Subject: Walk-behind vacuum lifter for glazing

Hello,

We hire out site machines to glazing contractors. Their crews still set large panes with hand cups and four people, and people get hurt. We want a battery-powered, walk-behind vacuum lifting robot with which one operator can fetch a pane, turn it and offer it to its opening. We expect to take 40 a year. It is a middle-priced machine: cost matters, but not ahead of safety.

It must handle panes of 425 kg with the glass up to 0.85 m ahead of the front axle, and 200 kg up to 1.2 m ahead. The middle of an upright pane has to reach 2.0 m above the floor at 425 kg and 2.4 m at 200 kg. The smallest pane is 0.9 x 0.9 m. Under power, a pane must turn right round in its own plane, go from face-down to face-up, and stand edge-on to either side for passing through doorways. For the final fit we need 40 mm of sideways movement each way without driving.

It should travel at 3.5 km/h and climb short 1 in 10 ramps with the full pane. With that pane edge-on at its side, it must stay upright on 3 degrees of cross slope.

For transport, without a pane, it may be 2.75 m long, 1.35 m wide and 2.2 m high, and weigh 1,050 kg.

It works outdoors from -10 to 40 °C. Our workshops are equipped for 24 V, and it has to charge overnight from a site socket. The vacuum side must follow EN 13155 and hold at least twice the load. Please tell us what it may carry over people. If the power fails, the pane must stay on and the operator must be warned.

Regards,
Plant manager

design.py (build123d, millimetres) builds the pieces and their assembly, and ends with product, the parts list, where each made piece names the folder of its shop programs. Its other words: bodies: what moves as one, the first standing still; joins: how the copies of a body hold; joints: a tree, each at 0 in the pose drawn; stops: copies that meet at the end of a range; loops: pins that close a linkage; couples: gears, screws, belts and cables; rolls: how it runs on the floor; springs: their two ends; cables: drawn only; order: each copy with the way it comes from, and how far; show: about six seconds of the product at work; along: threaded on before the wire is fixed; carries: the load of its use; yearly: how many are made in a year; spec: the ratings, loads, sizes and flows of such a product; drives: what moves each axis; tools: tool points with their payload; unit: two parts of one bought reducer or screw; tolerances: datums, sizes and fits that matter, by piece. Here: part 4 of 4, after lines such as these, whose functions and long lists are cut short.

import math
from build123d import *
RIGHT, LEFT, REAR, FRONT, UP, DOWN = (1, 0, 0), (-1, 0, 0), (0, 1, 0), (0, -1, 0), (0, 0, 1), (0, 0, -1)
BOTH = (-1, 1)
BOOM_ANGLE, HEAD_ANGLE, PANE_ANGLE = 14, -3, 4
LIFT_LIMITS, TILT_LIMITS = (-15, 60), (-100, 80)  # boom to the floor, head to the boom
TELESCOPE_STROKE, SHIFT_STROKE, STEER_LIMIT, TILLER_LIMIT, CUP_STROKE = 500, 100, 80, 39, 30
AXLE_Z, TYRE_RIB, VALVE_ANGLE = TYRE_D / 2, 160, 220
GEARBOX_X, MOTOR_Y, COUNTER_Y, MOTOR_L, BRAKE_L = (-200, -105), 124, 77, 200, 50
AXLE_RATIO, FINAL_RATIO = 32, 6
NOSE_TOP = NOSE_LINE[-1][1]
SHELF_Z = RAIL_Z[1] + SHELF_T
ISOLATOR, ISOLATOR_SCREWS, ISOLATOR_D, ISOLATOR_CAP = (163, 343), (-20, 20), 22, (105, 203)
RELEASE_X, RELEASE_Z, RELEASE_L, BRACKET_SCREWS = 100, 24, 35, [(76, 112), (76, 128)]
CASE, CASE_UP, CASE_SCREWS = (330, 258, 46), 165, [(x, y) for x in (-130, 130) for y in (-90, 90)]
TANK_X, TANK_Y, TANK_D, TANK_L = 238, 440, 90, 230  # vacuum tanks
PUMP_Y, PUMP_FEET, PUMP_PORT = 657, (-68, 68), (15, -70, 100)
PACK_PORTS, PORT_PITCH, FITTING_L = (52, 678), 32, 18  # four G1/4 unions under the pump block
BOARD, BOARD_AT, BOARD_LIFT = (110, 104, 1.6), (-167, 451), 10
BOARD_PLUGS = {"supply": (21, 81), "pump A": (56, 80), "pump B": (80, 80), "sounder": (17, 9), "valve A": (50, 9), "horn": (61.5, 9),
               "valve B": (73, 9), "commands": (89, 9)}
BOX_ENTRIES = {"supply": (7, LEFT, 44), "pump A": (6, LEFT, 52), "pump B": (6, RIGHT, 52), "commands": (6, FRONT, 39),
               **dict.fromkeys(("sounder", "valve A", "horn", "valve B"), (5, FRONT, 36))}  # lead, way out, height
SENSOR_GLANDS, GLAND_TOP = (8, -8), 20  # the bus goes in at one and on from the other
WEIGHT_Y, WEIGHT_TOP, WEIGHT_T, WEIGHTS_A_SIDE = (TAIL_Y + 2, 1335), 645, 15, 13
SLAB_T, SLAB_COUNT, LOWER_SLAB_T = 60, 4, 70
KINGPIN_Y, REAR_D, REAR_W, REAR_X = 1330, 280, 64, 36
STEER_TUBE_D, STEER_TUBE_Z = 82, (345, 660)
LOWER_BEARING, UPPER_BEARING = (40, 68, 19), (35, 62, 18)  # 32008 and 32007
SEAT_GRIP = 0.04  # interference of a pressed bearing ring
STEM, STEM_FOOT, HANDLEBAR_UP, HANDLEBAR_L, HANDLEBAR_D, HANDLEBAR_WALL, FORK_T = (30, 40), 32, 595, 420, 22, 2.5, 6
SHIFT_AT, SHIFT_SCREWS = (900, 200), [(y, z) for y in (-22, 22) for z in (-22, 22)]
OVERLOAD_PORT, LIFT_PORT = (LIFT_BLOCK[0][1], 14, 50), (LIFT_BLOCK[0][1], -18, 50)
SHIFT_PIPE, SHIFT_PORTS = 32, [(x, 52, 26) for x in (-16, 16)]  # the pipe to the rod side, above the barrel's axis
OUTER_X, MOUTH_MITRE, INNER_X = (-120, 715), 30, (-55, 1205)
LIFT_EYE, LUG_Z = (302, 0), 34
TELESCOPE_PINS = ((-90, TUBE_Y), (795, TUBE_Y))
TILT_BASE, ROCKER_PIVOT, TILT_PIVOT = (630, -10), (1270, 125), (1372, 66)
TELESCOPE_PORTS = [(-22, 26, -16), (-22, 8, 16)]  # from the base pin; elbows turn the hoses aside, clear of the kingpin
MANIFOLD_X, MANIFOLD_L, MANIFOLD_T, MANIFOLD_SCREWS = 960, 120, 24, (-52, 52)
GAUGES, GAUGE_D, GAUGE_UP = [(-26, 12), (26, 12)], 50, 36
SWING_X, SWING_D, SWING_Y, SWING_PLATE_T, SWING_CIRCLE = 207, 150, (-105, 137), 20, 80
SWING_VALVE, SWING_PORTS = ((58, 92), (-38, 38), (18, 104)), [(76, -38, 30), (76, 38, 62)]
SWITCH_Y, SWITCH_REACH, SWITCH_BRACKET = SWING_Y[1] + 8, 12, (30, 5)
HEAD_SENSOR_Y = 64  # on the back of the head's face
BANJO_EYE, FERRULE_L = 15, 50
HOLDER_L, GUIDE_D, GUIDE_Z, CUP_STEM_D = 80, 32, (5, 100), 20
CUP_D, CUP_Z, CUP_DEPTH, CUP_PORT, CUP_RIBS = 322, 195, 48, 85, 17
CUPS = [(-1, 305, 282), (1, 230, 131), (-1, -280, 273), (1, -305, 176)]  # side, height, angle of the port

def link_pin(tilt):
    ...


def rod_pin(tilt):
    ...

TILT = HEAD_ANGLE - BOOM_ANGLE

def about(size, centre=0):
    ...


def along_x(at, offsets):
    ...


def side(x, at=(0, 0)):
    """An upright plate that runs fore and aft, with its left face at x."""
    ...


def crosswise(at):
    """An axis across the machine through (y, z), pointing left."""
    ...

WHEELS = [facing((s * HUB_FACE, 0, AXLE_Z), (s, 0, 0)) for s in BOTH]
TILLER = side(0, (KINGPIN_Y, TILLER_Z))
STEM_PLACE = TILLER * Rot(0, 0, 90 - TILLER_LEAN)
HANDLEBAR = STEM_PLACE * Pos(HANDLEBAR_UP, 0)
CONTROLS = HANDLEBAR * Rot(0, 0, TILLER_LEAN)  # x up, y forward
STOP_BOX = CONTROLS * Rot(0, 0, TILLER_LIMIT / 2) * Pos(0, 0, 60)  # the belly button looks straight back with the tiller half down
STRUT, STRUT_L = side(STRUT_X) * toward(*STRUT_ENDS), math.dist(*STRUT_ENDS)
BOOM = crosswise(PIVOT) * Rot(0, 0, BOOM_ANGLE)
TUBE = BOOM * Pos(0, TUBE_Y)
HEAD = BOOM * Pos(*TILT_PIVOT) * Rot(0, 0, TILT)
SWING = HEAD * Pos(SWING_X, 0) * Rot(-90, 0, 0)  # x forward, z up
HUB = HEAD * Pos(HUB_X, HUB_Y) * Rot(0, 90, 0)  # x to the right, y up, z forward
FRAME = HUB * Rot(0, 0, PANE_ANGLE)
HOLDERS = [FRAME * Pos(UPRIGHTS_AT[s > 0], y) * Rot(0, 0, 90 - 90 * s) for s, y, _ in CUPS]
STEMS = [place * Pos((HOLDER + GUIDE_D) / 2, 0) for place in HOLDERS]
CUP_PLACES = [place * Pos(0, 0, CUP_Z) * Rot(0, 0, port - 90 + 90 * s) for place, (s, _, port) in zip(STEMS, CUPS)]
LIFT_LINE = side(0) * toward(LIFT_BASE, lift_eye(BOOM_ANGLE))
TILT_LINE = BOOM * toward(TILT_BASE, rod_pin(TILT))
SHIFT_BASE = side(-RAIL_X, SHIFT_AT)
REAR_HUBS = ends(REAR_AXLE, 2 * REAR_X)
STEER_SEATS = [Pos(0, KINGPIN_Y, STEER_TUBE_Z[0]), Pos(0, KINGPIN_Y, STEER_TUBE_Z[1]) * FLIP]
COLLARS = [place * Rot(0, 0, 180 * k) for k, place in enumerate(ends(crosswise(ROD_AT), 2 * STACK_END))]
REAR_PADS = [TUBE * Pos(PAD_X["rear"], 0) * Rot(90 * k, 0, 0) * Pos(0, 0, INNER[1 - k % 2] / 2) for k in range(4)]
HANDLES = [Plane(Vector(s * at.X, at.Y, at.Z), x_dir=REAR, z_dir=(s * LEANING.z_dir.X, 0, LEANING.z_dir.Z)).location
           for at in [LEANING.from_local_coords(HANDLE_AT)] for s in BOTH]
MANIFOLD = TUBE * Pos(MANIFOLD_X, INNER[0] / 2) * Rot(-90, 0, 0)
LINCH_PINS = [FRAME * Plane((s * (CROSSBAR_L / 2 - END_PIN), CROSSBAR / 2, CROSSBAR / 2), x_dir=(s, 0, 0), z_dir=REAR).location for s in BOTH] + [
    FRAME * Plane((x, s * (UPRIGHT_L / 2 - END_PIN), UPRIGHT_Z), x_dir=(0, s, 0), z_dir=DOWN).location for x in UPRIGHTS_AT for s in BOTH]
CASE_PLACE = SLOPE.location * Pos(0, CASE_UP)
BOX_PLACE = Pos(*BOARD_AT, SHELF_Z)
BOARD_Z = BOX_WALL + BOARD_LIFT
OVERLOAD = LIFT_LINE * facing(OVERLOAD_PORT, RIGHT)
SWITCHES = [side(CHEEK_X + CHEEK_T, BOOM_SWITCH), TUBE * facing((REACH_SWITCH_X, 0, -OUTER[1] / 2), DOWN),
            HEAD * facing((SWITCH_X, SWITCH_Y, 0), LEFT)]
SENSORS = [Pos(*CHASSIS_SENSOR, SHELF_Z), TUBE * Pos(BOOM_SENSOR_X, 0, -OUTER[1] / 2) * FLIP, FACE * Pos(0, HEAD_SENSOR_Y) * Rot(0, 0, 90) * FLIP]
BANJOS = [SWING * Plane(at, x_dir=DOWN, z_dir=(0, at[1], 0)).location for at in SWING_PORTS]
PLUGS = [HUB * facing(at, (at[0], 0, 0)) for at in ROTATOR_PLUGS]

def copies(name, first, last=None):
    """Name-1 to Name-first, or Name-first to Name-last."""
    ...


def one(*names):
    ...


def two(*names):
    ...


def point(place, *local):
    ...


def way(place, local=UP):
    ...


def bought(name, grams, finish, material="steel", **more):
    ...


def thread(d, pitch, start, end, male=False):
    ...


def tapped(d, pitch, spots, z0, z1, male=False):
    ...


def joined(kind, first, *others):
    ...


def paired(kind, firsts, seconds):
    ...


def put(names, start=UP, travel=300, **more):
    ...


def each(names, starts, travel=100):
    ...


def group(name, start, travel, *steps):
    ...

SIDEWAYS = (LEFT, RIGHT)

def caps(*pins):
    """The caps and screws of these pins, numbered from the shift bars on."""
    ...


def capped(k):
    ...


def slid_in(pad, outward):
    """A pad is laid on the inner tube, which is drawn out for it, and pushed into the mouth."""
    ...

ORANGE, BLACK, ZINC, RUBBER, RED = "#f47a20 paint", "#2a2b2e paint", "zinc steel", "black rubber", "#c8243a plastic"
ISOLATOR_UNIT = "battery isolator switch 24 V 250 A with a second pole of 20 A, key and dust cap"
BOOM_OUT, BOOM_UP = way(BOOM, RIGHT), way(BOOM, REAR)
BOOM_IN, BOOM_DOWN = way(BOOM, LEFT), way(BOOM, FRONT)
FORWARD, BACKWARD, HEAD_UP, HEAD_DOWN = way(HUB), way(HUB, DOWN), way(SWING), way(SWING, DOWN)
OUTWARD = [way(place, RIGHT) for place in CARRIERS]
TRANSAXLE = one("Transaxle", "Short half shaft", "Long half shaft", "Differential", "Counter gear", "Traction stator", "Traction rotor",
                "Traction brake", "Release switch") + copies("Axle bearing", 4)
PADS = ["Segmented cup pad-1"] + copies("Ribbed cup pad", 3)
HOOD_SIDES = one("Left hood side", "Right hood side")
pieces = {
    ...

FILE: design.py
    "Guard nut": bought("weld nut DIN 929 M6", 3, ZINC, threads=tapped(6, 1, [(0, 0)], 0, 5)),
    "Hood buffer": bought("self-adhesive rubber washer 6.4 x 24 x 2", 1, RUBBER, "rubber EPDM"),
    "Horn": bought("horn 24 V 1 A", 150, BLACK, threads=tapped(6, 1, [(0, 0)], 0, -10)),
    "Isolator": bought(ISOLATOR_UNIT, 160, RED, "PA6", threads=tapped(6, 1, along_x((0, 0), ISOLATOR_SCREWS), 0, -10)),
    "Isolator key": bought(ISOLATOR_UNIT, 50, ZINC), "Isolator cap": bought(ISOLATOR_UNIT, 4, RED, "PVC"),
    "Charger": bought("sealed class II battery charger 24 V 12 A with fused mains inlet and drive interlock", 1400, "aluminium", "aluminium"),
    "Radio receiver": bought("programmable radio receiver 24 V, 20 outputs 3 A, 8 inputs and one of 4 to 20 mA, CAN, buzzer and stop relay", 450, "yellow plastic", "PC"),
    "Remote control": bought("radio remote control, 14 buttons and stop", 350, "black plastic", "PC"),
    "Contactor": bought("contactor 24 V 200 A with coil diode", 400, "black plastic", "PA6"),
    "Board spacer": bought("hexagon spacer M3x10, male and female", 2, "brass", "brass",
                           threads=[thread(3, 0.5, (0, 0, 0), (0, 0, -8), True), thread(3, 0.5, (0, 0, BOARD_LIFT), (0, 0, BOARD_LIFT - 7))]),
    "Grommet": bought("grommet 32 x 40", 6, RUBBER, "rubber"),
    "Release screw": bought("knob 32 with stud M8x35 and locking patch", 30, "black plastic", threads=tapped(8, 1.25, [(0, 0)], 0, -RELEASE_L, True)),
    "Release pad": bought("screw-on thrust pad 32, M8", 5, "black plastic", "PA6", threads=tapped(8, 1.25, [(0, 0)], 7, 0)),
    **dict.fromkeys(("Release nut", "Stud nut"), bought("weld nut DIN 929 M8", 5, ZINC, threads=tapped(8, 1.25, [(0, 0)], 0, 6.5))),
    "Document case": bought("document case 330 x 258 with four M5 brass inserts", 900, "#4a4c50 plastic", "PP", threads=tapped(5, 0.8, CASE_SCREWS, 0, 8)),
    "Document canister": bought("manual canister 86 x 226", 300, "#36383b plastic", "PP"),
    "Hood handle": bought("snap-in recessed handle 84 x 44", 20, "black plastic", "PA6"),
    "Bar end cap": bought("end cap for 30 x 30 tube", 15, RUBBER, "rubber"),
    "Grip": bought("handlebar grip 22", 55, RUBBER, "rubber"),
    "Throttle": bought("thumb throttle with potentiometer and clamp for a 22 bar", 110, "black plastic", "PA6"),
    "Direction switch": bought("toggle switch in a box with clamp for a 22 bar", 90, "#e6e2d0 plastic", "ABS"),
    "Emergency stop box": bought("emergency stop button, belly switch and lamp in a box with clamp for a 22 bar", 260, "black plastic", "PA6"),

    # Screws that end in metal, and the cups on their stems, go in with medium thread lock
    **{name: {"bought": size, "finish": ZINC} for name, size in {
        "Cap screw": "ISO10642 M8x20", "Pad screw": "ISO10642 M6x12", "Swing screw": "ISO10642 M12x40", "Hub screw": "ISO4762 M12x30",
        "Face screw": "ISO4762 M12x35", "Bank screw": "ISO4762 M8x90", "Shift screw": "ISO4762 M8x20", "Pack screw": "ISO4762 M5x16",
        "Tray screw": "ISO4762 M5x16", "Manifold screw": "ISO4762 M6x30", "Panel screw": "ISO7380 M6x16", "Button screw": "ISO7380 M6x10",
        "Foot screw": "ISO7380 M5x8", "Canister screw": "ISO7380 M5x16", "Bracket screw": "ISO7380 M4x12", "Board screw": "ISO7380 M3x6",
        "Axle bolt": "ISO4017 M12x20", "Slab bolt": "ISO4017 M10x80", "Foot bolt": "ISO4017 M16x40", "Pad adjuster": "ISO4017 M20x35",
        "Pad keeper": "ISO4026 M12x12", "Collar screw": "ISO4026 M8x8", "Wheel nut": "ISO4032 M12x1.5", "Slab nut": "ISO4032 M20",
        "Adjuster nut": "ISO4035 M20", "Lock nut": "ISO7040 M16", "Canister nut": "ISO7040 M5", "Slab rod": "ROD M20x370",
        "Slab washer": "ISO7089 M20", "Stem washer": "ISO7089 M16", "Tiller bolt": "ISO4762 M12x60", "Tiller nut": "ISO7040 M12",
        "Bracket nut": "ISO10511 M4", "Sensor screw": "ISO7380 M5x8", "Sounder screw": "ISO7380 M3x6",
        "Guard screw": "ISO7380 M6x16"}.items()},
}

bodies = {
    "chassis": ["Bulkhead-1"],
    "left wheel": one("Short half shaft", "Differential", "Rim", "Tyre") + copies("Wheel nut", 4),
    "right wheel": ["Long half shaft-1", "Rim-2", "Tyre-2"] + copies("Wheel nut", 5, 8),
    "counter gear": ["Counter gear-1"],
    "traction rotor": ["Traction rotor-1"],
    "steering": one("Kingpin", "Rear axle", "Lower bearing cone", "Upper bearing cone", "Kingpin nut", "Steering stop pin", "Lower ball stud")
    + copies("Wheel bearing inner", 4) + two("Wheel spacer") + caps(8),
    "left rear wheel": ["Rear wheel-1"] + two("Wheel bearing outer"),
    "right rear wheel": ["Rear wheel-2"] + copies("Wheel bearing outer", 3, 4),
    "tiller": one("Tiller stem", "Tiller bolt", "Tiller nut", "Handlebar", "Throttle", "Direction switch", "Emergency stop box", "Handlebar screw", "Stem nut")
    + one("Stud nut", "Upper ball stud") + two("Tiller fork", "Tiller stop", "Grip"),
    "gas spring rod": ["Gas spring rod-1"],
    "gas spring tube": ["Gas spring tube-1"],
    "column": two("Column cheek", "Slide tube", "Valve bank") + copies("Slide bush", 4) + copies("Bank screw", 4) + caps(3, 4)
    + one("Column front", "Column back", "Shift lug", "Shift ram", "Lock nut", "Pivot pin", "Lift base pin", "Boom switch"),
    "lift barrel": one("Lift barrel", "Overload switch"),
    "lift ram": ["Lift ram-1"],
    "boom": one("Outer tube", "Mouth band", "Pivot tube", "Telescope barrel", "Lift eye pin", "Telescope base pin") + caps(5, 9)
    + two("Boom lug", "Pivot bush", "Mouth collar", "Mouth pad", "Side pad") + copies("Pad adjuster", 4) + copies("Adjuster nut", 4)
    + copies("Pad keeper", 8) + ["Reach switch-1", "Inclinometer-2"] + copies("Sensor screw", 3, 4),
    "inner boom": one("Inner tube", "Tube end", "Rocker tube", "Telescope ram", "Tilt base pin", "Tilt pin", "Telescope eye pin", "Vacuum manifold")
    + two("Tilt bracket", "Tip cheek", "Rocker bush", "Manifold screw", "Vacuum gauge", "Eye shim", "Tilt shim")
    + copies("Rear pad", 4) + copies("Pad screw", 8) + caps(6, 7, 10),
    "tilt barrel": ["Tilt barrel-1"],
    "tilt ram": ["Tilt ram-1"],
    "rocker": two("Rocker", "Rocker pin") + caps(11, 12),
    "tilt link": two("Tilt link", "Link bush") + ["Link pin-1"] + caps(13),
    "head": one("Head face", "Tilt tube", "Link tube", "Swing housing", "Switch bracket", "Swing switch") + two("Head cheek", "Tilt bush", "Banjo")
    + copies("Rocker bush", 3, 4) + copies("Face screw", 6) + ["Inclinometer-3"] + copies("Sensor screw", 5, 6),
    "swing head": one("Swing shaft", "Swing plate", "Rotator housing") + copies("Swing screw", 8) + copies("Foot bolt", 4) + copies("Valve plug", 3),
    "cup frame": one("Rotator shaft", "Hub plate", "Hub ring") + copies("Hub screw", 8) + copies("Linch pin", 6) + copies("Linch pin ring", 6)
    + two("Crossbar half", "Sleeve", "Sleeve nut", "Sleeve screw", "Upright", "Back gusset")
    + [copy for name in ("Front gusset", "Cup holder", "Weld nut", "Star knob", "Stem guide", "Cup spring") for copy in copies(name, 4)],
    **{f"cup {k}": [f"Cup stem-{k}", f"Stem washer-{k}", f"Lock nut-{k + 1}", f"Cup backplate-{k}", PADS[k - 1]] for k in range(1, 5)},
}

# Welds are MAG fillets; weld nuts are welded all round, and their threads run through after it
joins = [
    *joined("weld", "Bulkhead-1", *two("Rail", "Side plate", "Deck", "Axle seat"), "Nose-1"),
    *joined("weld", "Battery tray-1", *two("Rail")),
    *joined("weld", "Nose-1", *two("Side plate")),
    *paired("weld", two("Deck") * 2 + two("Axle seat"), two("Rail", "Side plate", "Side plate")),
    *paired("weld", two("Bay wall") * 3, two("Rail", "Deck", "Side plate")),
    ["Release bracket-1", "Release nut-1", "weld"],
    *paired("weld", ["Tyre guard-1"] * 2 + ["Tyre guard-2"] * 2, copies("Guard nut", 4)),
    *joined("weld", "Tail wall-1", *two("Rail", "Tail cheek"), "Tail deck-1"),
    *joined("weld", "Tail deck-1", *two("Tail cheek"), "Steering tube-1"),
    *joined("weld", "Head plate-1", *two("Tail cheek", "Steering stop"), "Steering tube-1"),
    *paired("weld", two("Ballast bar"), two("Tail cheek")),
    *joined("weld", "Ballast rod-1", *two("Tail cheek")),  # on the cheeks' inner faces
    *paired("press", two("Bar end cap"), two("Ballast bar")),
    *[[name, "Tail deck-1", "rests"] for name in copies("Weight", 2 * WEIGHTS_A_SIDE - 2)],
    *joined("weld", "Hood top-1", *HOOD_SIDES, "Hood back-1"),
    *joined("weld", "Hood back-1", *HOOD_SIDES),
    *paired("snap", two("Hood handle"), HOOD_SIDES),
    ["Remote control-1", "Hood top-1", "rests"],
    *paired("glue", two("Hood buffer", "Battery spacer", "Guard pad") + ["Battery pad-1"], two("Side plate", "Rail", "Tyre guard") + ["Gear tray-1"]),
    ["Box lid-1", "Board box-1", "snap"],
    *paired("snap", copies("Grommet", 3), ["Bulkhead-1", *two("Bay wall")]),
    ["Isolator key-1", "Isolator-1", "snap"],  # a bayonet
    ["Isolator cap-1", "Nose-1", "rests"],
    *joined("press", "Steering tube-1", "Lower bearing race-1", "Upper bearing race-1"),
    ["Kingpin-1", "Rear axle-1", "weld"],
    *joined("press", "Kingpin-1", "Lower bearing cone-1", "Steering stop pin-1"),
    *paired("press", ["Rear wheel-1"] * 2 + ["Rear wheel-2"] * 2, copies("Wheel bearing outer", 4)),
    *joined("weld", "Tiller stem-1", *two("Tiller fork"), "Stem nut-1", "Stud nut-1"),
    *[[name, fork, "weld"] for name in two("Tiller stop") for fork in two("Tiller fork")],
    *joined("press", "Handlebar-1", *two("Grip")),
    *joined("clamp", "Handlebar-1", *one("Throttle", "Direction switch", "Emergency stop box")),
    *[[name, cheek, "weld"] for name in one("Column front", "Column back") + two("Slide tube") for cheek in two("Column cheek")],
    ["Shift lug-1", "Column cheek-2", "weld"],
    *paired("press", ["Slide tube-1"] * 2 + ["Slide tube-2"] * 2, copies("Slide bush", 4)),
    *joined("weld", "Outer tube-1", *two("Boom lug", "Mouth collar"), "Mouth band-1"),
    *joined("weld", "Pivot tube-1", *two("Boom lug")),
    *joined("press", "Pivot tube-1", *two("Pivot bush")),
    *joined("weld", "Inner tube-1", *two("Tilt bracket", "Tip cheek"), "Tube end-1"),
    *joined("weld", "Rocker tube-1", *two("Tip cheek")),
    *paired("press", ["Rocker tube-1"] * 2 + ["Link tube-1"] * 2, copies("Rocker bush", 4)),
    *paired("press", two("Tilt link"), two("Link bush")),
    *[[name, cheek, "weld"] for name in one("Head face", "Tilt tube", "Link tube") for cheek in two("Head cheek")],
    ["Switch bracket-1", "Head face-1", "weld"],
    *joined("press", "Tilt tube-1", *two("Tilt bush")),
    *joined("weld", "Hub plate-1", "Hub ring-1", *two("Crossbar half")),
    *joined("weld", "Hub ring-1", *two("Crossbar half")),
    *paired("weld", two("Sleeve", "Sleeve", "Sleeve", "Upright"), two("Upright", "Sleeve nut", "Back gusset", "Back gusset")),
    *[[f"Front gusset-{k}", f"{name}-{(k + 1) // 2}", "weld"] for k in range(1, 5) for name in ("Sleeve", "Upright")],
    # Each linch pin is kept in its hole by its sprung ring
    *paired("clamp", copies("Linch pin", 6), two("Crossbar half") + ["Upright-1"] * 2 + ["Upright-2"] * 2),
    *paired("weld", copies("Cup holder", 4) * 2, copies("Stem guide", 4) + copies("Weld nut", 4)),
]


def joint(name, kind, on, moves, place, axis=LEFT, **more):
    return {"name": name, "type": kind, "on": on, "moves": moves, "at": point(place, 0, 0, 0), "axis": list(axis), **more}


joints = [
    joint("left wheel", "hinge", "chassis", "left wheel", WHEELS[0], RIGHT),
    joint("right wheel", "hinge", "chassis", "right wheel", WHEELS[1], RIGHT),
    joint("counter gear", "hinge", "chassis", "counter gear", side(sum(GEARBOX_X) / 2, (COUNTER_Y, AXLE_Z)), RIGHT),
    joint("traction rotor", "hinge", "chassis", "traction rotor", side(0, (MOTOR_Y, AXLE_Z)), RIGHT),
    joint("steering", "hinge", "chassis", "steering", STEER_SEATS[0], UP, range=[-STEER_LIMIT, STEER_LIMIT], holds_by="hand"),
    joint("left rear wheel", "hinge", "steering", "left rear wheel", REAR_HUBS[0], RIGHT),
    joint("right rear wheel", "hinge", "steering", "right rear wheel", REAR_HUBS[1], RIGHT),
    # Let go, the tiller returns to its upper stop: the gas spring gives 18 N m there and 30 fully down, against 9.5 and 12 of weight
    joint("tiller", "hinge", "steering", "tiller", TILLER, range=[0, TILLER_LIMIT], holds_by=one("Gas spring rod", "Gas spring tube")),
    joint("gas spring rod", "hinge", "steering", "gas spring rod", STRUT),
    joint("gas spring tube", "slide", "gas spring rod", "gas spring tube", STRUT, way(STRUT, RIGHT)),
    joint("side shift", "slide", "chassis", "column", crosswise(SHIFT_AT), RIGHT, range=list(about(SHIFT_STROKE))),
    joint("lift", "hinge", "column", "boom", BOOM, range=[a - BOOM_ANGLE for a in LIFT_LIMITS], holds_by=one("Lift ram", "Lift barrel")),
    joint("lift barrel", "hinge", "column", "lift barrel", LIFT_LINE),
    joint("lift ram", "slide", "lift barrel", "lift ram", LIFT_LINE, way(LIFT_LINE, RIGHT)),
    joint("telescope", "slide", "boom", "inner boom", TUBE * Pos(OUTER_X[1], 0), BOOM_OUT, range=[0, TELESCOPE_STROKE]),
    joint("tilt", "hinge", "inner boom", "head", HEAD, range=[a - TILT for a in TILT_LIMITS], holds_by=one("Tilt ram", "Tilt barrel")),
    joint("rocker", "hinge", "inner boom", "rocker", BOOM * Pos(*ROCKER_PIVOT)),
    joint("tilt link", "hinge", "rocker", "tilt link", BOOM * Pos(*rod_pin(TILT))),
    joint("tilt barrel", "hinge", "inner boom", "tilt barrel", TILT_LINE),
    joint("tilt ram", "slide", "tilt barrel", "tilt ram", TILT_LINE, way(TILT_LINE, RIGHT)),
    joint("swing", "hinge", "head", "swing head", SWING * Pos(0, 0, SWING_Y[1]), HEAD_UP, range=[-90, 90]),
    joint("rotation", "hinge", "swing head", "cup frame", HUB, FORWARD, range=[-180 - PANE_ANGLE, 180 - PANE_ANGLE]),
    # The round stems can also turn in their guides, until a pane ties the four cups together
    *[joint(f"cup {k}", "slide", "cup frame", f"cup {k}", place * Pos(0, 0, GUIDE_Z[1]), BACKWARD, range=[0, CUP_STROKE]) for k, place in enumerate(STEMS, 1)],
]

order = [
    # Chassis weldment
    put("Bulkhead-1"), put(two("Rail"), REAR), put("Battery tray-1", DOWN, 100), put("Tail wall-1", REAR), put(two("Deck")),
    *each(two("Side plate"), SIDEWAYS), put(two("Bay wall")), put(two("Axle seat"), FRONT, 400), put("Nose-1"), put("Tail deck-1", REAR), put("Steering tube-1", UP, 400),
    put(two("Tail cheek")), put("Head plate-1"), put(two("Steering stop")), *each(two("Ballast bar"), SIDEWAYS), put("Ballast rod-1", RIGHT, 600),
    # Drive axle
    *group("release", UP, 100, put("Release bracket-1"), put("Release nut-1", LEFT, 60)), put(two("Bracket screw")), put(two("Bracket nut"), DOWN, 60),
    put("Release screw-1", LEFT, 60), put("Release pad-1", RIGHT, 40), put(TRANSAXLE, DOWN, 250), put(copies("Axle bolt", 4), DOWN, 120),
    put(["Rim-1", "Tyre-1"], LEFT), put(copies("Wheel nut", 4), LEFT), put(["Rim-2", "Tyre-2"], RIGHT), put(copies("Wheel nut", 5, 8), RIGHT),
    *[step for k, out in enumerate(SIDEWAYS, 1) for step in group(
        f"guard {k}", UP, 300, put(f"Tyre guard-{k}"), put(copies("Guard nut", 2 * k - 1, 2 * k), out, 200), put(f"Guard pad-{k}"))],
    put(copies("Guard screw", 2), RIGHT, 40), put(copies("Guard screw", 3, 4), LEFT, 40),
    # Ballast
    *[put(name, SIDEWAYS[k % 2]) for k, name in enumerate(copies("Weight", 2 * WEIGHTS_A_SIDE))],
    *each(two("Ballast collar"), SIDEWAYS), *each(two("Collar screw"), [way(place, RIGHT) for place in COLLARS], 200), *each(two("Bar end cap"), SIDEWAYS),
    put("Lower slab-1", DOWN), put(two("Slab bolt"), DOWN), *each(copies("Upper slab", SLAB_COUNT), [REAR] * SLAB_COUNT, 300), put(two("Slab rod"), UP, 400),
    put(two("Slab washer")), put(two("Slab nut")), put(copies("Slab washer", 3, 4), DOWN), put(copies("Slab nut", 3, 4), DOWN),
    # Steering
    put("Lower bearing race-1", DOWN), put("Upper bearing race-1"),
    *group("kingpin", DOWN, 650, put("Rear axle-1"), put("Kingpin-1"), put("Lower bearing cone-1", UP, 450)),
    put("Upper bearing cone-1"), put("Kingpin nut-1"), put("Steering stop pin-1", REAR),
    *[step for k, out in enumerate(SIDEWAYS) for step in group(
        f"rear wheel {k + 1}", out, 300, put(f"Rear wheel-{k + 1}"),
        put([f"Wheel bearing {ring}-{2 * k + 1}" for ring in ("inner", "outer")], SIDEWAYS[1 - k], 80), put(f"Wheel spacer-{k + 1}", out, 80),
        put([f"Wheel bearing {ring}-{2 * k + 2}" for ring in ("inner", "outer")], out, 80))],
    *capped(8),
    *group("tiller", UP, 200, put("Tiller stem-1"), *each(two("Tiller fork"), SIDEWAYS[::-1]), put(two("Tiller stop"), RIGHT, 80),
           put("Stud nut-1", LEFT, 40), put("Stem nut-1", way(HANDLEBAR, FRONT), 40), put("Handlebar-1", RIGHT, 400), put("Handlebar screw-1", way(HANDLEBAR, FRONT), 80),
           put("Direction switch-1", LEFT), put("Throttle-1", LEFT), put("Emergency stop box-1", RIGHT), *each(two("Grip"), SIDEWAYS[::-1], 150)),
    put("Tiller bolt-1", RIGHT, 80), put("Tiller nut-1", LEFT, 40),
    put(one("Lower ball stud", "Gas spring rod", "Gas spring tube", "Upper ball stud"), LEFT, 60),
    # Column
    *group("column", UP, 800, put("Column cheek-1"), put("Column front-1", RIGHT), put("Column back-1", RIGHT), put("Column cheek-2", RIGHT),
           put(two("Slide tube"), RIGHT), put("Shift lug-1", RIGHT), put(["Slide bush-1", "Slide bush-3"], LEFT), put(["Slide bush-2", "Slide bush-4"], RIGHT),
           put(one("Shift barrel", "Shift ram"), LEFT, 350), put("Lock nut-1", RIGHT), put(one("Lift barrel", "Lift ram"), UP, 700),
           put("Lift base pin-1", RIGHT), *capped(4), put("Overload switch-1", way(OVERLOAD), 60), *each(two("Valve bank"), SIDEWAYS),
           put(two("Bank screw"), LEFT), put(copies("Bank screw", 3, 4), RIGHT)),
    put(two("Shift bar"), RIGHT, 500), *capped(1), *capped(2), put(copies("Shift screw", 4), LEFT),
    # Under the hood
    put(copies("Grommet", 3), REAR, 40), put(one("Traction controller", "Main fuse", "Horn"), REAR, 60), {"put": ["Isolator-1"], "path": [[0, 20, 0], [0, 0, 100]]},
    put(copies("Panel screw", 9), FRONT, 60), put("Isolator key-1", FRONT, 60), put("Isolator cap-1", UP, 60),
    put(two("Vacuum tank", "Vacuum pump")), put(copies("Button screw", 8)),
    put(two("Vacuum switch", "Release valve", "Check valve")), put(two("Vacuum filter"), REAR, 40),
    *each(two("Battery spacer"), SIDEWAYS[::-1], 60), put("Battery-1"), put("Battery-2"),
    *group("shelf", UP, 200, put("Pump shelf-1"), put("Charger-1", DOWN), put(two("Foot screw"), DOWN),
           put("Power pack-1", UP, 200), put(copies("Pack screw", 4), UP, 200)), put(copies("Tray screw", 4)),
    *group("gear tray", UP, 200, put("Gear tray-1"), put("Battery pad-1", DOWN),
           put(one("Radio receiver", "Fuse box", "Board box", "Inclinometer", "Back-up sounder") + two("Contactor")),
           put(copies("Foot screw", 3, 10) + copies("Board spacer", 4) + two("Sensor screw", "Sounder screw")), put("Vacuum board-1"), put(copies("Board screw", 4))),
    put(copies("Tray screw", 5, 8)), put("Box lid-1", UP, 60), put("Filler cap-1", UP, 100), *each(two("Hood buffer"), SIDEWAYS, 30),
    *group("hood", UP, 300, put("Hood top-1"), *each(HOOD_SIDES, SIDEWAYS), put("Hood back-1", REAR), *each(two("Hood handle"), map(way, HANDLES)),
           put("Document case-1", way(CASE_PLACE)), put(copies("Foot screw", 11, 14), way(CASE_PLACE, DOWN), 100), put("Document canister-1"),
           put(two("Canister screw"), DOWN), put(two("Canister nut"))),
    put(copies("Button screw", 9, 10), FRONT, 60), *each(copies("Button screw", 11, 12), SIDEWAYS), put("Remote control-1", UP, 100),
    # Boom
    *group("boom", BOOM_UP, 400, put("Outer tube-1"), put(two("Boom lug"), BOOM_DOWN), put("Pivot tube-1", RIGHT), *each(two("Mouth collar"), SIDEWAYS),
           put("Mouth band-1", BOOM_DOWN), *each(two("Pivot bush"), SIDEWAYS),
           *group("inner boom", BOOM_OUT, 900, put("Inner tube-1"), put("Tube end-1", BOOM_OUT), *each(two("Tilt bracket", "Tip cheek"), SIDEWAYS * 2),
                  put("Rocker tube-1", RIGHT), *each(two("Rocker bush"), SIDEWAYS), *each(copies("Rear pad", 4), map(way, REAR_PADS)),
                  *[put(copies("Pad screw", 2 * k + 1, 2 * k + 2), way(place), 60) for k, place in enumerate(REAR_PADS)],
                  put(one("Telescope barrel", "Telescope ram"), BOOM_IN, 950), put("Telescope eye pin-1", RIGHT), *capped(10),
                  put("Vacuum manifold-1", BOOM_UP), put(two("Manifold screw"), BOOM_UP), put(two("Vacuum gauge"), BOOM_UP)),
           put("Telescope base pin-1", RIGHT), *capped(9),
           *map(slid_in, two("Mouth pad", "Side pad"), [BOOM_UP, BOOM_DOWN, *SIDEWAYS]),
           put(copies("Pad keeper", 4), BOOM_UP, 60), put(copies("Pad keeper", 5, 8), BOOM_DOWN, 60), put("Reach switch-1", RIGHT, 60),
           put("Inclinometer-2", RIGHT, 60), put(copies("Sensor screw", 3, 4), RIGHT, 60),
           *each(copies("Adjuster nut", 4) + copies("Pad adjuster", 4), SIDEWAYS * 4)),
    put("Pivot pin-1", RIGHT), *capped(3), put("Lift eye pin-1", RIGHT), *capped(5), put("Boom switch-1", RIGHT, 60),
    put(one("Tilt barrel", "Tilt ram"), BOOM_DOWN, 120), put(two("Eye shim"), BOOM_DOWN, 80), put("Tilt base pin-1", RIGHT), *capped(6),
    # Head
    *group("head", FORWARD, 300, put("Head face-1"), put(two("Head cheek") + ["Switch bracket-1"], BACKWARD), put(one("Tilt tube", "Link tube"), RIGHT),
           put("Inclinometer-3", BACKWARD, 200), put(copies("Sensor screw", 5, 6), BACKWARD, 200),
           *each(two("Tilt bush") + copies("Rocker bush", 3, 4), SIDEWAYS * 2), put(one("Swing housing", "Swing shaft"), FORWARD),
           put(copies("Face screw", 6), BACKWARD, 200), put("Swing plate-1", HEAD_UP), put(copies("Swing screw", 8), HEAD_UP),
           put(one("Rotator housing", "Rotator shaft"), HEAD_UP), put(copies("Foot bolt", 4), HEAD_DOWN, 300),
           *each(two("Banjo") + copies("Valve plug", 3) + ["Swing switch-1"], map(way, BANJOS + PLUGS + SWITCHES[2:]), 60)),
    put(two("Tilt shim"), BOOM_DOWN, 80), put("Tilt pin-1", RIGHT), *capped(7), put(["Link pin-1", *two("Rocker pin")], RIGHT),
    *[step for k, out in enumerate(SIDEWAYS, 1) for step in group(f"link {k}", out, 100, put(f"Tilt link-{k}"), put(f"Link bush-{k}", out))],
    *capped(13), *each(two("Rocker"), SIDEWAYS), *capped(11), *capped(12),
    # Cup frame
    *group("crossbar", FORWARD, 200, put("Hub plate-1"), put("Hub ring-1", FORWARD), put(two("Crossbar half"), FORWARD)), put(copies("Hub screw", 8), FORWARD),
    *[step for k, out in enumerate(OUTWARD, 1) for step in group(
        f"upright {k}", out, 500, put(f"Upright-{k}"), put(f"Sleeve-{k}", BACKWARD), put(copies("Front gusset", 2 * k - 1, 2 * k), BACKWARD),
        put(f"Back gusset-{k}", BACKWARD), put(f"Sleeve nut-{k}", BACKWARD))],
    put(two("Sleeve screw"), BACKWARD, 60),
    *[step for k, (_, height, _) in enumerate(CUPS, 1) for step in group(
        f"holder {k}", way(FRAME, (0, math.copysign(1, height), 0)), 400, put(f"Cup holder-{k}"), put(f"Stem guide-{k}", way(HOLDERS[k - 1], RIGHT)),
        put(f"Weld nut-{k}", BACKWARD), put(f"Cup spring-{k}", FORWARD), put(f"Cup stem-{k}", FORWARD), put(f"Stem washer-{k}", BACKWARD),
        put(f"Lock nut-{k + 1}", BACKWARD), put([f"Cup backplate-{k}", PADS[k - 1]], FORWARD))],
    put(copies("Star knob", 4), BACKWARD, 60), *each([[f"Linch pin-{k}", f"Linch pin ring-{k}"] for k in range(1, 7)], map(way, LINCH_PINS)),
]


def cable(d, finish, *legs):
    """Each leg is a body, then corners on it. Every corner is rounded as far as its neighbours allow."""
    corners = [(leg[0], Vector(*p)) for leg in legs for p in leg[1:]]
    runs = [b[1] - a[1] for a, b in zip(corners, corners[1:])]
    turns = [0, *(math.tan(math.radians(a.get_angle(b)) / 2) for a, b in zip(runs, runs[1:])), 0]
    radii = [run.length / (a + b + 1e-9) for run, a, b in zip(runs, turns, turns[1:])]
    reach = [0, *(turn * min(a, b) for turn, a, b in zip(turns[1:], radii, radii[1:])), 0]
    stations = [(*corners[0], runs[0])]
    for (body, at), a, b, length, turn in zip(corners[1:], runs, runs[1:], reach[1:], turns[1:]):
        a, b = a.normalized(), b.normalized()
        stations.append((body, at - a * length, a))
        if turn > 0.5:
            stations.append((body, at + (b - a).normalized() * (length * (math.hypot(1, turn) - 1) / turn), a + b))
        stations.append((body, at + b * length, b))
    stations.append((*corners[-1], runs[-1]))
    kept = stations[:1] + [b for a, b in zip(stations, stations[1:-1]) if min((b[1] - a[1]).length, (b[1] - stations[-1][1]).length) > d] + stations[-1:]
    return {"d": d, "finish": finish, "through": [[body, [round(v, 1) for v in at], [round(v, 3) for v in run.normalized()]] for body, at, run in kept]}


def lead(d, finish, *corners):
    return cable(d, finish, ("chassis", *corners))


def coil(finish, nipple, cup, start, clock, turns, path, tail):
    """A coiled hose from a nipple of the manifold, wound round a line through path, to a cup."""
    line, count, spots = Spline(*path), round(7 * turns), []
    out = Vector(RIGHT).rotate(Axis((0, 0, 0), line % 0), clock)
    for k in range(count + 1):
        along = line % (k / count)
        out = (out - along * out.dot(along)).normalized()
        spots.append(tuple(line @ (k / count) + out.rotate(Axis((0, 0, 0), along), 360 * k / 7) * 30))
    for end, inner in ((0, 1), (-1, -2)):  # the hose runs on straight from the last turn
        spots[end] = tuple(Vector(spots[end]) * 2 - Vector(spots[inner]))
    port = [point(CUP_PLACES[cup - 1], CUP_PORT, 0, z) for z in (-45, 0)]
    return cable(8, finish, ("inner boom", point(MANIFOLD, *nipple, 12), *start, *spots[:count // 2]), ("head", *spots[count // 2:]), (f"cup {cup}", *tail, *port))


def plug(name, beyond):
    """Up out of a plug on the vacuum board, and so far on through its entry in the box."""
    (x, y), (_, out, z) = BOARD_PLUGS[name], BOX_ENTRIES[name]
    return point(BOX_PLACE, x, y, BOARD_Z + BOARD[2] + 7), point(BOX_PLACE, x, y, z), point(BOX_PLACE, x + out[0] * beyond, y + out[1] * beyond, z)


def gland(sensor, which, beyond=0):
    """A lead's place at one of an inclinometer's two glands."""
    return point(SENSORS[sensor], 0, SENSOR_GLANDS[which], GLAND_TOP + beyond)


def hanging(xs):
    """The loop beside the boom that pays out as the telescope extends; xs: how far out each corner lies."""
    return [(x, y, z) for x, (y, z) in zip(xs, [(1007, 1054), (893, 1006), (893, 698), (709, 698)])]


# Supply: two 12 V 100 Ah batteries in series give 24 V, through the 200 A fuse and the isolator.
#   Power rail, 24 V 160 A, 25 mm2: from the line contactor to the traction controller (110 A: motor 50 A, brake 1 A),
#     and through the pump contactor to the power pack (2 kW, 110 A).
#   The fuse box takes 6 mm2 from the battery's side of the 200 A fuse, so that the drives can't take the vacuum with them.
#   Vacuum rail, 24 V 8 A, 1.5 mm2: from a 15 A fuse through the isolator's second pole to the vacuum board; a stop doesn't cut it.
#     On the board each pump (3 A) has a 5 A fuse, and is started by its own tank's switch without the chip. The lamp's lead has a fuse
#     of 0.25 A; chip and horn (1 A) share one of 3 A. The chip reads both tanks' switches and the gauges' contacts; its 5 V rail gives 30 mA.
#     If its 24 V fails while a pane is held, it runs on from a CR2032 cell and sounds the back-up sounder (5 mA); it tries cell and sounder
#     at each switching off. The release valves (0.4 A each) take their plus from the receiver's first release output, and the board
#     switches their minus on the second, so that neither alone can vent the cups.
#   Control rail, 24 V 5 A, 1 mm2: from the isolator through the 7.5 A fuse and the charger's interlock to the radio receiver. It uses 17 of its
#     20 outputs: 12 valve coils, 2 for release, the pump contactor (on with any coil), the line contactor and the controller's key input.
#     The stop button and the remote's stop relay lie in series with all of these, so a stop closes the brake and centres the valves.
#     The arm's signals come through the right valve bank's cable. Each of the 7 inputs in use is on when safe, and a signal that is lost
#     counts as an overload, so a broken lead stops the move:
#       Inclinometers, on CAN, 30 mA each: they give the angles of chassis, boom and head. The boom is stopped at -15 and 60, short of the
#         piston's ends. The head is stopped at face-up, where "tilt up" and "boom up" are cut, and at face-down, where "tilt down" and
#         "boom down" are. Over 3 degrees of cross slope the buzzer sounds.
#       Overload switch, 4 to 20 mA: it reads the lift cylinder's cap end. The limit follows boom and head: it is 5% over the pressure that the
#         chart's load gives at these angles, 425 kg at 100 out while the reach switch sees the inner tube, and else 200 kg at 500 (113 and
#         79 bar with the boom level and the pane upright, 41 and 37 face-up at 60). A pane that is picked up off centre is held to the
#         limit for full swing. Above the limit the buzzer sounds, and "boom up", "boom out", tilt, swing and travel are cut. "Boom in" is
#         never cut, and "boom down" only until the reach switch sees the inner tube. Its output, 1 input, cuts the same above 125 bar.
#       Reach switch, boom switch (boom under 20 degrees), swing switch (on the swing plate's cam, within 5 degrees of centre), 3: above
#         20 degrees the head can't leave centre, and off centre the boom stops rising at 20. Off centre, tilt and boom are also
#         stopped where the head's inclinometer reads 15 degrees from upright, and beyond that the head can't leave centre.
#       Vacuum gauges, 2: from the start of suction until both contacts close, or if one opens again, "boom up" and "boom out" are cut
#         and the buzzer sounds, whatever the vacuum board does. The receiver passes "both closed" on to the board, for lamp and horn.
#       Release switch, 1: it opens when the brake's lever is pushed over. Its lead goes to the controller, in series with the key input, and
#         on to the receiver, so with the brake off the machine neither drives nor lifts, and the buzzer sounds.
#     Without power, the screw on the lift cylinder's valve block lowers the boom by hand.
#   Throttle, direction switch, belly switch and lamp share the handlebar's cable, which is looped through the receiver to the controller.
#     Toward the operator the controller is set to 0.3 m/s.
#   The charger gives 12 A through the other 15 A fuse, ahead of the isolator. Mains goes no further than its own insulated case.
# Hoses and cables are tied to the steel every 250 and on both sides of each loop; the ties aren't drawn
# Oil, 160 bar, 5 l/min: the left bank works side shift, swing and rotation, the right bank lift, telescope and tilt. A sleeve holds an axis's two hoses.
# Vacuum: circuit A (red hoses) holds the lower left and upper right cups, circuit B (black hoses) the other two.
#   The pumps keep the tanks at -0.8 bar; the gauges, on the cups' side of valves and filters, permit a lift from -0.7. There a cup that seals
#   on 300 holds 2.5 kN along the pane: all four 2.4 times the rated load, one circuit 1.2 times, or twice a pane of 250 kg (EN 13155, over people).
cables = [
    lead(9, RUBBER, (-23.5, 360, 375), (23.5, 360, 375)),  # battery link
    lead(9, RED, (-141, 351, 375), (-130, 285, 394), (-130, 277, 361)),  # plus to fuse
    lead(9, RED, (-90, 272, 331), (-90, 272, 255), (158, 272, 255), (158, 272, 326)),  # fuse to isolator
    lead(9, RED, (166, 284, 360), (166, 294, 398), (185, 440, 450), (192, 521, 450), (147, 521, 450)),  # isolator to line contactor
    lead(9, RED, (139, 489, 450), (89, 489, 450)),  # line contactor to pump contactor
    lead(9, RED, (142, 485, 450), (125, 420, 445), (116, 330, 402), (116, 276, 397), (116, 276, 325), (82, 276, 325)),  # to controller
    lead(9, RED, (87, 524.5, 450), (115, 565, 450), (115, 608, 449)),  # pump contactor to power pack
    lead(9, RUBBER, (141, 351, 375), (128, 284, 399), (128, 284, 350), (128, 284, 305), (82, 284, 305)),  # minus to controller
    lead(9, RUBBER, (148, 367, 377), (158, 384, 398), (205, 430, 408), (212, 560, 449), (200, 608, 449)),  # minus to power pack
    *[lead(9, finish, (x, 292, 286), (x, 292, 215), (x, 255, 215), (x, 186, 215)) for x, finish in ((22, RED), (32, RUBBER))],  # traction motor
    lead(5, RUBBER, (40, 292, 286), (40, 292, 215), (40, 215, 215), (120, 215, 215), (120, 175, 215)),  # brake
    lead(4, RUBBER, (106, 130, 268), (106, 200, 268), (30, 205, 225), (30, 266, 225), (30, 282, 225), (30, 282, 286)),  # release switch
    lead(5, RED, (-118, 277, 361), (-118, 285, 393), (-105, 365, 404), (-105, 400, 404)),  # main fuse's battery stud to fuse box
    lead(7, RED, (150, 275, 360), (150, 290, 400), (95, 350, 415), (0, 405, 420), (-45, 408, 408), (-77, 408, 408)),  # control rail's feed, and both leads of the second pole
    lead(5, RUBBER, (134, 364, 377), (90, 380, 394), (-85, 378, 394), (-85, 400, 394)),  # minus bar
    lead(6, RUBBER, (-147, 408, 404), (-206, 408, 404), (-199, 460, 362), (-193, 640, 362), (-196, 680, 335), (-175, 680, 335), (-150, 680, 335)),  # charger
    lead(7, RUBBER, (-147, 428, 404), (-190, 430, 406), *plug("supply", 52)[::-1]),  # vacuum rail
    lead(6, RUBBER, (-77, 422, 400), (-35, 420, 400), (-35, 441, 400)),  # control rail
    lead(8, RUBBER, (-20, 280, 368), (-20, 290, 398), (-20, 441, 410)),  # controller to receiver
    lead(5, RUBBER, (45, 500, 405), (62, 500, 405)),  # pump contactor's coil
    lead(5, RUBBER, (30, 441, 405), (30, 418, 405), (130, 418, 405), (130, 473, 405)),  # line contactor's coil
    lead(6, RUBBER, *plug("commands", 36), (-38, 424, 448), (-30, 475, 454), (-30, 475, 428)),

    lead(5, RUBBER, (45, 458, 422), gland(0, 0, 20), gland(0, 0)),  # the chassis's inclinometer
    lead(5, RUBBER, *plug("sounder", 20), (-150, 384, 422), (20, 385, 436), (105, 390, 428), (135, 400, 396), (146, 416, 396)),
    lead(5, RUBBER, *plug("valve A", 32), (-200, 428, 444), (-238, 460, 446), (-238, 460, 419)),
    lead(5, RUBBER, *plug("valve B", 48), (-55, 412, 444), (40, 420, 458), (238, 455, 466), (238, 460, 419)),
    lead(5, RUBBER, *plug("horn", 62), (-205, 345, 408), (-218, 315, 350), (-228, 289, 346)),
    lead(6, RUBBER, *plug("pump A", 100), (-258, 550, 425), (-258, 580, 374), (-250, 690, 374), (-245, 690, 323)),
    lead(6, RUBBER, *plug("pump B", 75), (20, 545, 475), (262, 555, 475), (262, 580, 374), (250, 690, 374), (245, 690, 323)),
    *[lead(5, RUBBER, (s * 245, 704, 323), (s * 255, 704, 398), (s * 274, 600, 398), (s * 274, 400, 400), (s * TANK_X, 355, 420), (s * TANK_X, 355, 389))
      for s in BOTH],  # looped on from each pump to its tank's switch
    *[cable(9, RUBBER, ("chassis", *start, (s * 202, 650, 374), (s * 207, 705, 353), (s * 207, 785, 353), (s * 202, 815, 402)),
            ("column", (s * 150, 850, 470), (s * 87, 980, 540), (s * 89, 1060, 700), (s * 128, 1110, 718), (s * 128, 1151.5, 718)))  # valve banks
      for s, start in ((-1, [(-30, 510, 428), (-30, 510, 466), (-204, 510, 466), (-202, 515, 376)]), (1, [(32, 539, 402), (32, 580, 402), (203, 575, 408)]))],
    cable(9, RUBBER, ("chassis", (32, 539, 418), (32, 572, 418), (216, 562, 425), (214, 620, 386), (214, 705, 364), (214, 790, 364), (214, 900, 398), (152, 960, 420), (152, 1052, 440),
                      (152, 1056, 665), (70, 1120, 665), (30, 1240, 668)),
          ("steering", (44, 1290, 700), (48, 1345, 715)),
          ("tiller", *[point(STEM_PLACE, *at) for at in ((90, 0, 28), (HANDLEBAR_UP - 145, 0, 24))], point(STOP_BOX, -75, 10, 0), point(STOP_BOX, -22, 10, 0))),  # handlebar
    cable(5, RUBBER, ("lift barrel", point(OVERLOAD, 0, 0, 50), point(OVERLOAD, 0, 0, 85)),
          ("column", (112, 830, 440), (83, 950, 440), (83, 1062, 640), (107, 1110, 735), (128, 1151.5, 732))),  # overload switch
    cable(5, RUBBER, ("column", point(SWITCHES[0], 0, 0, 26), point(SWITCHES[0], 0, 0, 75), (150, 1095, 738), (118, 1120, 748), (118, 1150, 748))),  # boom switch
    cable(5, RUBBER, ("boom", point(SWITCHES[1], 0, 0, 26), point(SWITCHES[1], 0, 0, 95)), ("column", (165, 1090, 800), (130, 1150, 792))),  # reach switch
    cable(5, RUBBER, ("boom", gland(1, 1), gland(1, 1, 90)), ("column", (180, 1070, 850), (147, 1115, 820), (147, 1150, 818))),  # the boom's inclinometer
    cable(6, RUBBER, ("column", (118, 1150, 818), (92, 1090, 830)), ("boom", *hanging((92, 92, 96, 92))),
          ("inner boom", (88, 709, 1105), (40, 600, 1105), (40, 420, 1150), *[point(MANIFOLD, x, 12, MANIFOLD_T + GAUGE_UP) for x in (-95, -51)])),  # gauges
    cable(5, RUBBER, ("inner boom", *[point(MANIFOLD, x, 12, MANIFOLD_T + GAUGE_UP) for x in (51, 110)],
                      *[point(BOOM, *at) for at in ((1180, 168, -28), (1232, 168, -28), (1232, 90, -20), (1300, 85, -8), (1325, 140, -8))]),
          ("head", point(HEAD, 40, HEAD_SENSOR_Y, -8), gland(2, 0))),  # looped on to the head's inclinometer
    cable(4, RUBBER, ("head", gland(2, 1), *[point(HEAD, *at) for at in ((72, HEAD_SENSOR_Y, 8), (66, 100, 14), (64, SWITCH_Y, 30), (24, SWITCH_Y, 30))],
                      point(SWITCHES[2], 0, 0, 41), point(SWITCHES[2], 0, 0, 26))),  # and on to the swing switch
    cable(5, RUBBER, ("tiller", *[point(CONTROLS, *at) for at in ((-26, -8, -66), (-26, -8, -45), (-18, -42, -15), (-14, -42, 4), (-10, -16, 22))])),  # throttle
    cable(5, RUBBER, ("tiller", *[point(CONTROLS, *at) for at in ((40, 0, -18), (40, 0, 6), (22, 4, 22))])),  # direction switch
    lead(3, ZINC, (ISOLATOR[0] + ISOLATOR_SCREWS[0], 251, ISOLATOR[1] - 6), (135, 245, 298), (125, 222, NOSE_TOP + 2),
         (ISOLATOR_CAP[0] + 12, ISOLATOR_CAP[1] + 5, NOSE_TOP + 2)),  # the isolator cap's chain

    *[cable(13, RUBBER, ("chassis", *[(PACK_PORTS[0] + s * PORT_PITCH / 2, y, h) for h in (SHELF_Z - FITTING_L, z)], (s * 150, y + 25, z), (s * 150, far, z)),
            ("column", (s * x, 1010, 500), (s * x, 1030, 770), (s * x, 1150, 770)))  # pressure and return
      for s in BOTH for x, y, z, far in zip((102, 132), about(PORT_PITCH, PACK_PORTS[1]), (280, 300), (830, 810))],
    *[cable(11, RUBBER, ("column", (-x, 1150, 810), (-x, 1005, 810), (-x, 985, 620)),
            ("chassis", (-170, SHIFT_AT[0] + u + 30, 450), point(SHIFT_BASE, u, v + 70, w), point(SHIFT_BASE, u, v + FITTING_L, w))) for x, (u, v, w) in zip((100, 133), SHIFT_PORTS)],  # side shift
    *[cable(11, RUBBER, ("column", (136, y, 846), (136, y, top)),
            ("boom", *[point(BOOM * Pos(*TELESCOPE_PINS[0]), u - FITTING_L, *at) for at in ((top - 860, -x), (v, -x), (v, w - 8))]))
      for (x, y, top), (u, v, w) in zip(((58, 1194, 1020), (72, 1223, 970)), TELESCOPE_PORTS)],  # telescope
    cable(22, RUBBER, ("column", (136, 1165, 846), (114, 1130, 930), (112, 930, 900)),
          ("lift barrel", (112, 830, 720), (90, 815, 560), point(LIFT_LINE, 220, *LIFT_PORT[1:]), point(LIFT_LINE, *LIFT_PORT))),  # lift
    cable(24, RUBBER, ("column", (103, 1194, 846)), ("boom", *hanging((130, 190, 235, 200))),
          ("inner boom", (110, 709, 1070), (110, 400, 1130), (149, 290, 1060)), ("tilt barrel", (160, 285, 862), point(TILT_LINE, 175, -125, 0), point(TILT_LINE, 175, -35, 0))),  # tilt
    cable(26, RUBBER, ("column", (-103, 1165, 846)), ("boom", *hanging((-90, -90, -95, -96))),
          ("inner boom", (-92, 709, 1110), (-16, 483, 1150), (-14, 200, 1225), (-48, 10, 1282), (-130, -50, 1130)),
          ("head", (-150, -100, 1030), (-190, -255, 1060), (-170, -270, 1260)), ("swing head", (-115, -270, 1400), (-75, -390, 1490), (-54, -449, 1493))),  # rotation
    cable(26, RUBBER, ("column", (-136, 1194, 846)), ("boom", *hanging((-118, -118, -123, -124))),
          ("inner boom", (-120, 709, 1110), (-44, 483, 1150), (-42, 200, 1225), (-75, -60, 1240), (-113, -117, 1055)),
          ("head", (-90, -190, 940), (-50, -260, 875), (10, -470, 915), (22, -495, 975))),  # swing
    *[cable(11, RUBBER, ("head", (22 + y / 8, -495, 975), *[point(place, FERRULE_L + more, 0, BANJO_EYE / 2) for more in (60, 0)]))
      for (_, y, _), place in zip(SWING_PORTS, BANJOS)],

    *[lead(8, RUBBER, (s * 251, 420, 373), (s * 274, 447, 373), (s * 274, 505, 354), (s * TANK_X + PUMP_PORT[0], 555, 351),
           (s * TANK_X + PUMP_PORT[0], PUMP_Y + PUMP_PORT[1], 351)) for s in BOTH],  # check valves to pumps
    *[cable(10, RUBBER, ("chassis", (s * TANK_X, 530, 370), (s * TANK_X, 580, 372), (s * 226, 660, 374), (s * 221, 708, 353), (s * 221, 795, 353), (s * 212, 828, 410)),
            ("column", (s * 170, 860, 480), (s * 87, 955, 560), (s * 89, 1080, 800)), ("boom", *hanging(xs)),
            ("inner boom", (s * 76, 709, 1105), *top, point(MANIFOLD, -100, 12 * s, 12), point(MANIFOLD, -MANIFOLD_L / 2, 12 * s, 12)))  # filters to manifold
      for s, xs, top in ((-1, (-70, -70, -74, -74), [(8, 600, 1105), (8, 420, 1145)]), (1, (80, 80, 84, 80), [(25, 600, 1105), (25, 420, 1145)]))],
    coil(RED, (-10, -37), 3, [(-75, 210, 1185)], 120, 30.1, [(-105, 175, 1150), (-118, 105, 1068), (-140, -43, 977), (-170, -196, 918), (-200, -364, 897), (-230, -534, 947)], []),
    coil(RUBBER, (10, -37), 1, [(-80, 190, 1192)], 280, 22.3, [(-110, 130, 1228), (-153, -20, 1218), (-205, -236, 1196), (-215, -418, 1310)], [(-230, -500, 1480)]),
    coil(RED, (10, 37), 2, [(80, 190, 1192), (95, -180, 1310)], 20, 18.6, [(105, -250, 1304), (153, -400, 1303), (225, -398, 1423), (232, -457, 1477), (230, -514, 1534)], [(238, -590, 1610)]),
    coil(RUBBER, (-10, 37), 4, [(90, 210, 1185), (93, -40, 1215)], 320, 21.6, [(100, -100, 1208), (124, -200, 1113), (152, -330, 1022), (199, -450, 978), (235, -539, 1057)], [(240, -640, 1120)]),
]

product = {
    "name": "Vacuum glazing lifting robot, 425 kg",
    "yearly": 40,
    "pieces": pieces,
    "bodies": bodies,
    "joins": joins,
    "joints": joints,
    "loops": [{"between": pins, "at": point(BOOM, *at, 0), "axis": list(LEFT)} for pins, at in (
        (["lift ram", "boom"], LIFT_EYE), (["tilt link", "head"], link_pin(TILT)), (["tilt ram", "rocker"], rod_pin(TILT)))]
    + [{"between": ["gas spring tube", "tiller"], "at": point(STRUT, STRUT_L, 0, 0), "axis": list(LEFT)}],
    "couples": [
        {"follows": "counter gear", "drive": "left wheel", "ratio": -FINAL_RATIO, "between": one("Counter gear", "Differential"), "unit": True},
        {"follows": "traction rotor", "drive": "counter gear", "ratio": -AXLE_RATIO / FINAL_RATIO, "between": one("Traction rotor", "Counter gear"), "unit": True}],
    "stops": [
        {"joint": "steering", "at": STEER_LIMIT, "between": ["Steering stop pin-1", "Steering stop-1"]},
        {"joint": "steering", "at": -STEER_LIMIT, "between": ["Steering stop pin-1", "Steering stop-2"]},
        {"joint": "tiller", "at": 0, "between": ["Tiller stop-1", "Kingpin-1"]},
        {"joint": "tiller", "at": TILLER_LIMIT, "between": ["Tiller stop-2", "Kingpin-1"]},
        *[{"joint": "side shift", "at": end, "between": one("Shift ram", "Shift barrel")} for end in about(SHIFT_STROKE)],
        *[{"joint": "telescope", "at": end, "between": one("Telescope ram", "Telescope barrel")} for end in (0, TELESCOPE_STROKE)],
        *[{"joint": f"cup {k}", "at": end, "between": [f"{name}-{k}", f"Stem guide-{k}"]}
          for k in range(1, 5) for end, name in ((0, "Stem washer"), (CUP_STROKE, "Cup stem"))]],
    "springs": [{"copy": f"Cup spring-{k}", "from": ["cup frame", point(place, 0, 0, GUIDE_Z[1])], "to": [f"cup {k}", point(place, 0, 0, CUP_Z)]}
                for k, place in enumerate(STEMS, 1)],
    # Hydraulic drives: rated at 130 bar, peak at the relief valve's 160 bar. The rotary actuators' splines pass 45% of the piston's work:
    # swing 124/64 over 100 mm, rotation 104/52 over 85 mm. Side shift and telescope are rated in pull, their weaker way.
    # Lift and tilt are rated for a boom up to 30 and a head between -90 and 0 to it. Their levers shrink beyond that, the lift's to 7900 N m
    # and the tilt's to 1700 (1200 in pull), and so does the load: the cylinders stay under 130 bar from face-down to face-up,
    # where the head's inclinometer stops it
    "drives": [
        {"joint": "left wheel", "by": one("Transaxle", "Short half shaft"), "rated": 105, "peak": 200, "speed": 310, "brake": True},
        {"joint": "right wheel", "by": one("Transaxle", "Long half shaft"), "rated": 105, "peak": 200, "speed": 310, "brake": True},
        {"joint": "side shift", "by": one("Shift barrel", "Shift ram"), "rated": 12000, "peak": 15000, "speed": 10, "brake": True},
        {"joint": "lift", "by": one("Lift barrel", "Lift ram"), "rated": 11000, "peak": 14000, "speed": 4, "brake": True},
        {"joint": "telescope", "by": one("Telescope barrel", "Telescope ram"), "rated": 16000, "peak": 20000, "speed": 30, "brake": True},
        {"joint": "tilt", "by": one("Tilt barrel", "Tilt ram"), "rated": 3600, "peak": 4500, "speed": 5, "brake": True},
        {"joint": "swing", "by": one("Swing housing", "Swing shaft"), "rated": 1650, "peak": 2000, "speed": 6, "brake": True},
        {"joint": "rotation", "by": one("Rotator housing", "Rotator shaft"), "rated": 490, "peak": 600, "speed": 10, "brake": True}],
    # Load chart: 425 kg for the first 100 of the telescope, 200 kg fully out, where the limiter trips at about 215 and the machine would tip at 490.
    # Swung alongside, the boom is held under 20 degrees and the head within 15 of upright; an upright pane of 425 kg
    # leaves 7 degrees of cross slope
    "tools": [{"on": "Hub plate-1", "at": point(HUB, 0, 0, CUP_Z + CUP_DEPTH), "payload_kg": 425}],
    "carries": [{"on": copies("Stem guide", 4), "newtons": 4170}],
    "rolls": {"along": list(FRONT), "wheels": [["left wheel", "Tyre-1"], ["right wheel", "Tyre-2"],
                                                ["left rear wheel", "Rear wheel-1"], ["right rear wheel", "Rear wheel-2"]]},
    "tolerances": {"Steering tube": {"features": [{"at": [0, 0, z], "size": "JS7"} for z in (10, STEER_TUBE_Z[1] - STEER_TUBE_Z[0] - 10)]},
                   "Kingpin": {"features": [{"at": [(LOWER_BEARING[0] + SEAT_GRIP) / 2, 0, STEER_TUBE_Z[0] - REAR_D / 2 + 10], "size": "js6"}]}},
    "cables": cables,
    "order": order,
    "show": [
        {"move": {"roll": 400, "tiller": 25}, "seconds": 1.1},
        {"move": {"rotation": 86}, "seconds": 0.9},
        {"move": {"swing": 60, "side shift": 45, "steering": 45}, "seconds": 1},
        {"move": {"swing": 0, "steering": 0, "tiller": 0}, "seconds": 0.8},
        {"move": {"lift": 30, "tilt": -25, "telescope": 300}, "seconds": 1.2},
        {"move": {"tilt": 45, "telescope": 480, "side shift": -30}, "seconds": 1},
        {"move": {"lift": 0, "tilt": 0, "telescope": 0, "rotation": 0, "side shift": 0}, "seconds": 1.3}],
    "spec": {"grams": 946000, "size": [1200, 2670, None], "volts": 24, "watts": 2000, "use": "outdoor", "celsius": [-10, 40],
             "loads": [{"on": "Cup stem-1", "newtons": 4170 / 2, "way": list(DOWN), "at": point(STEMS[0], 0, 0, CUP_Z)}],  # one circuit alone
             "flows": [{"of": "air", "bar": -0.7, "in": point(place, CUP_PORT, 0, 33), "out": point(place, CUP_PORT, 0, 1), "bore": 6} for place in CUP_PLACES]},
}
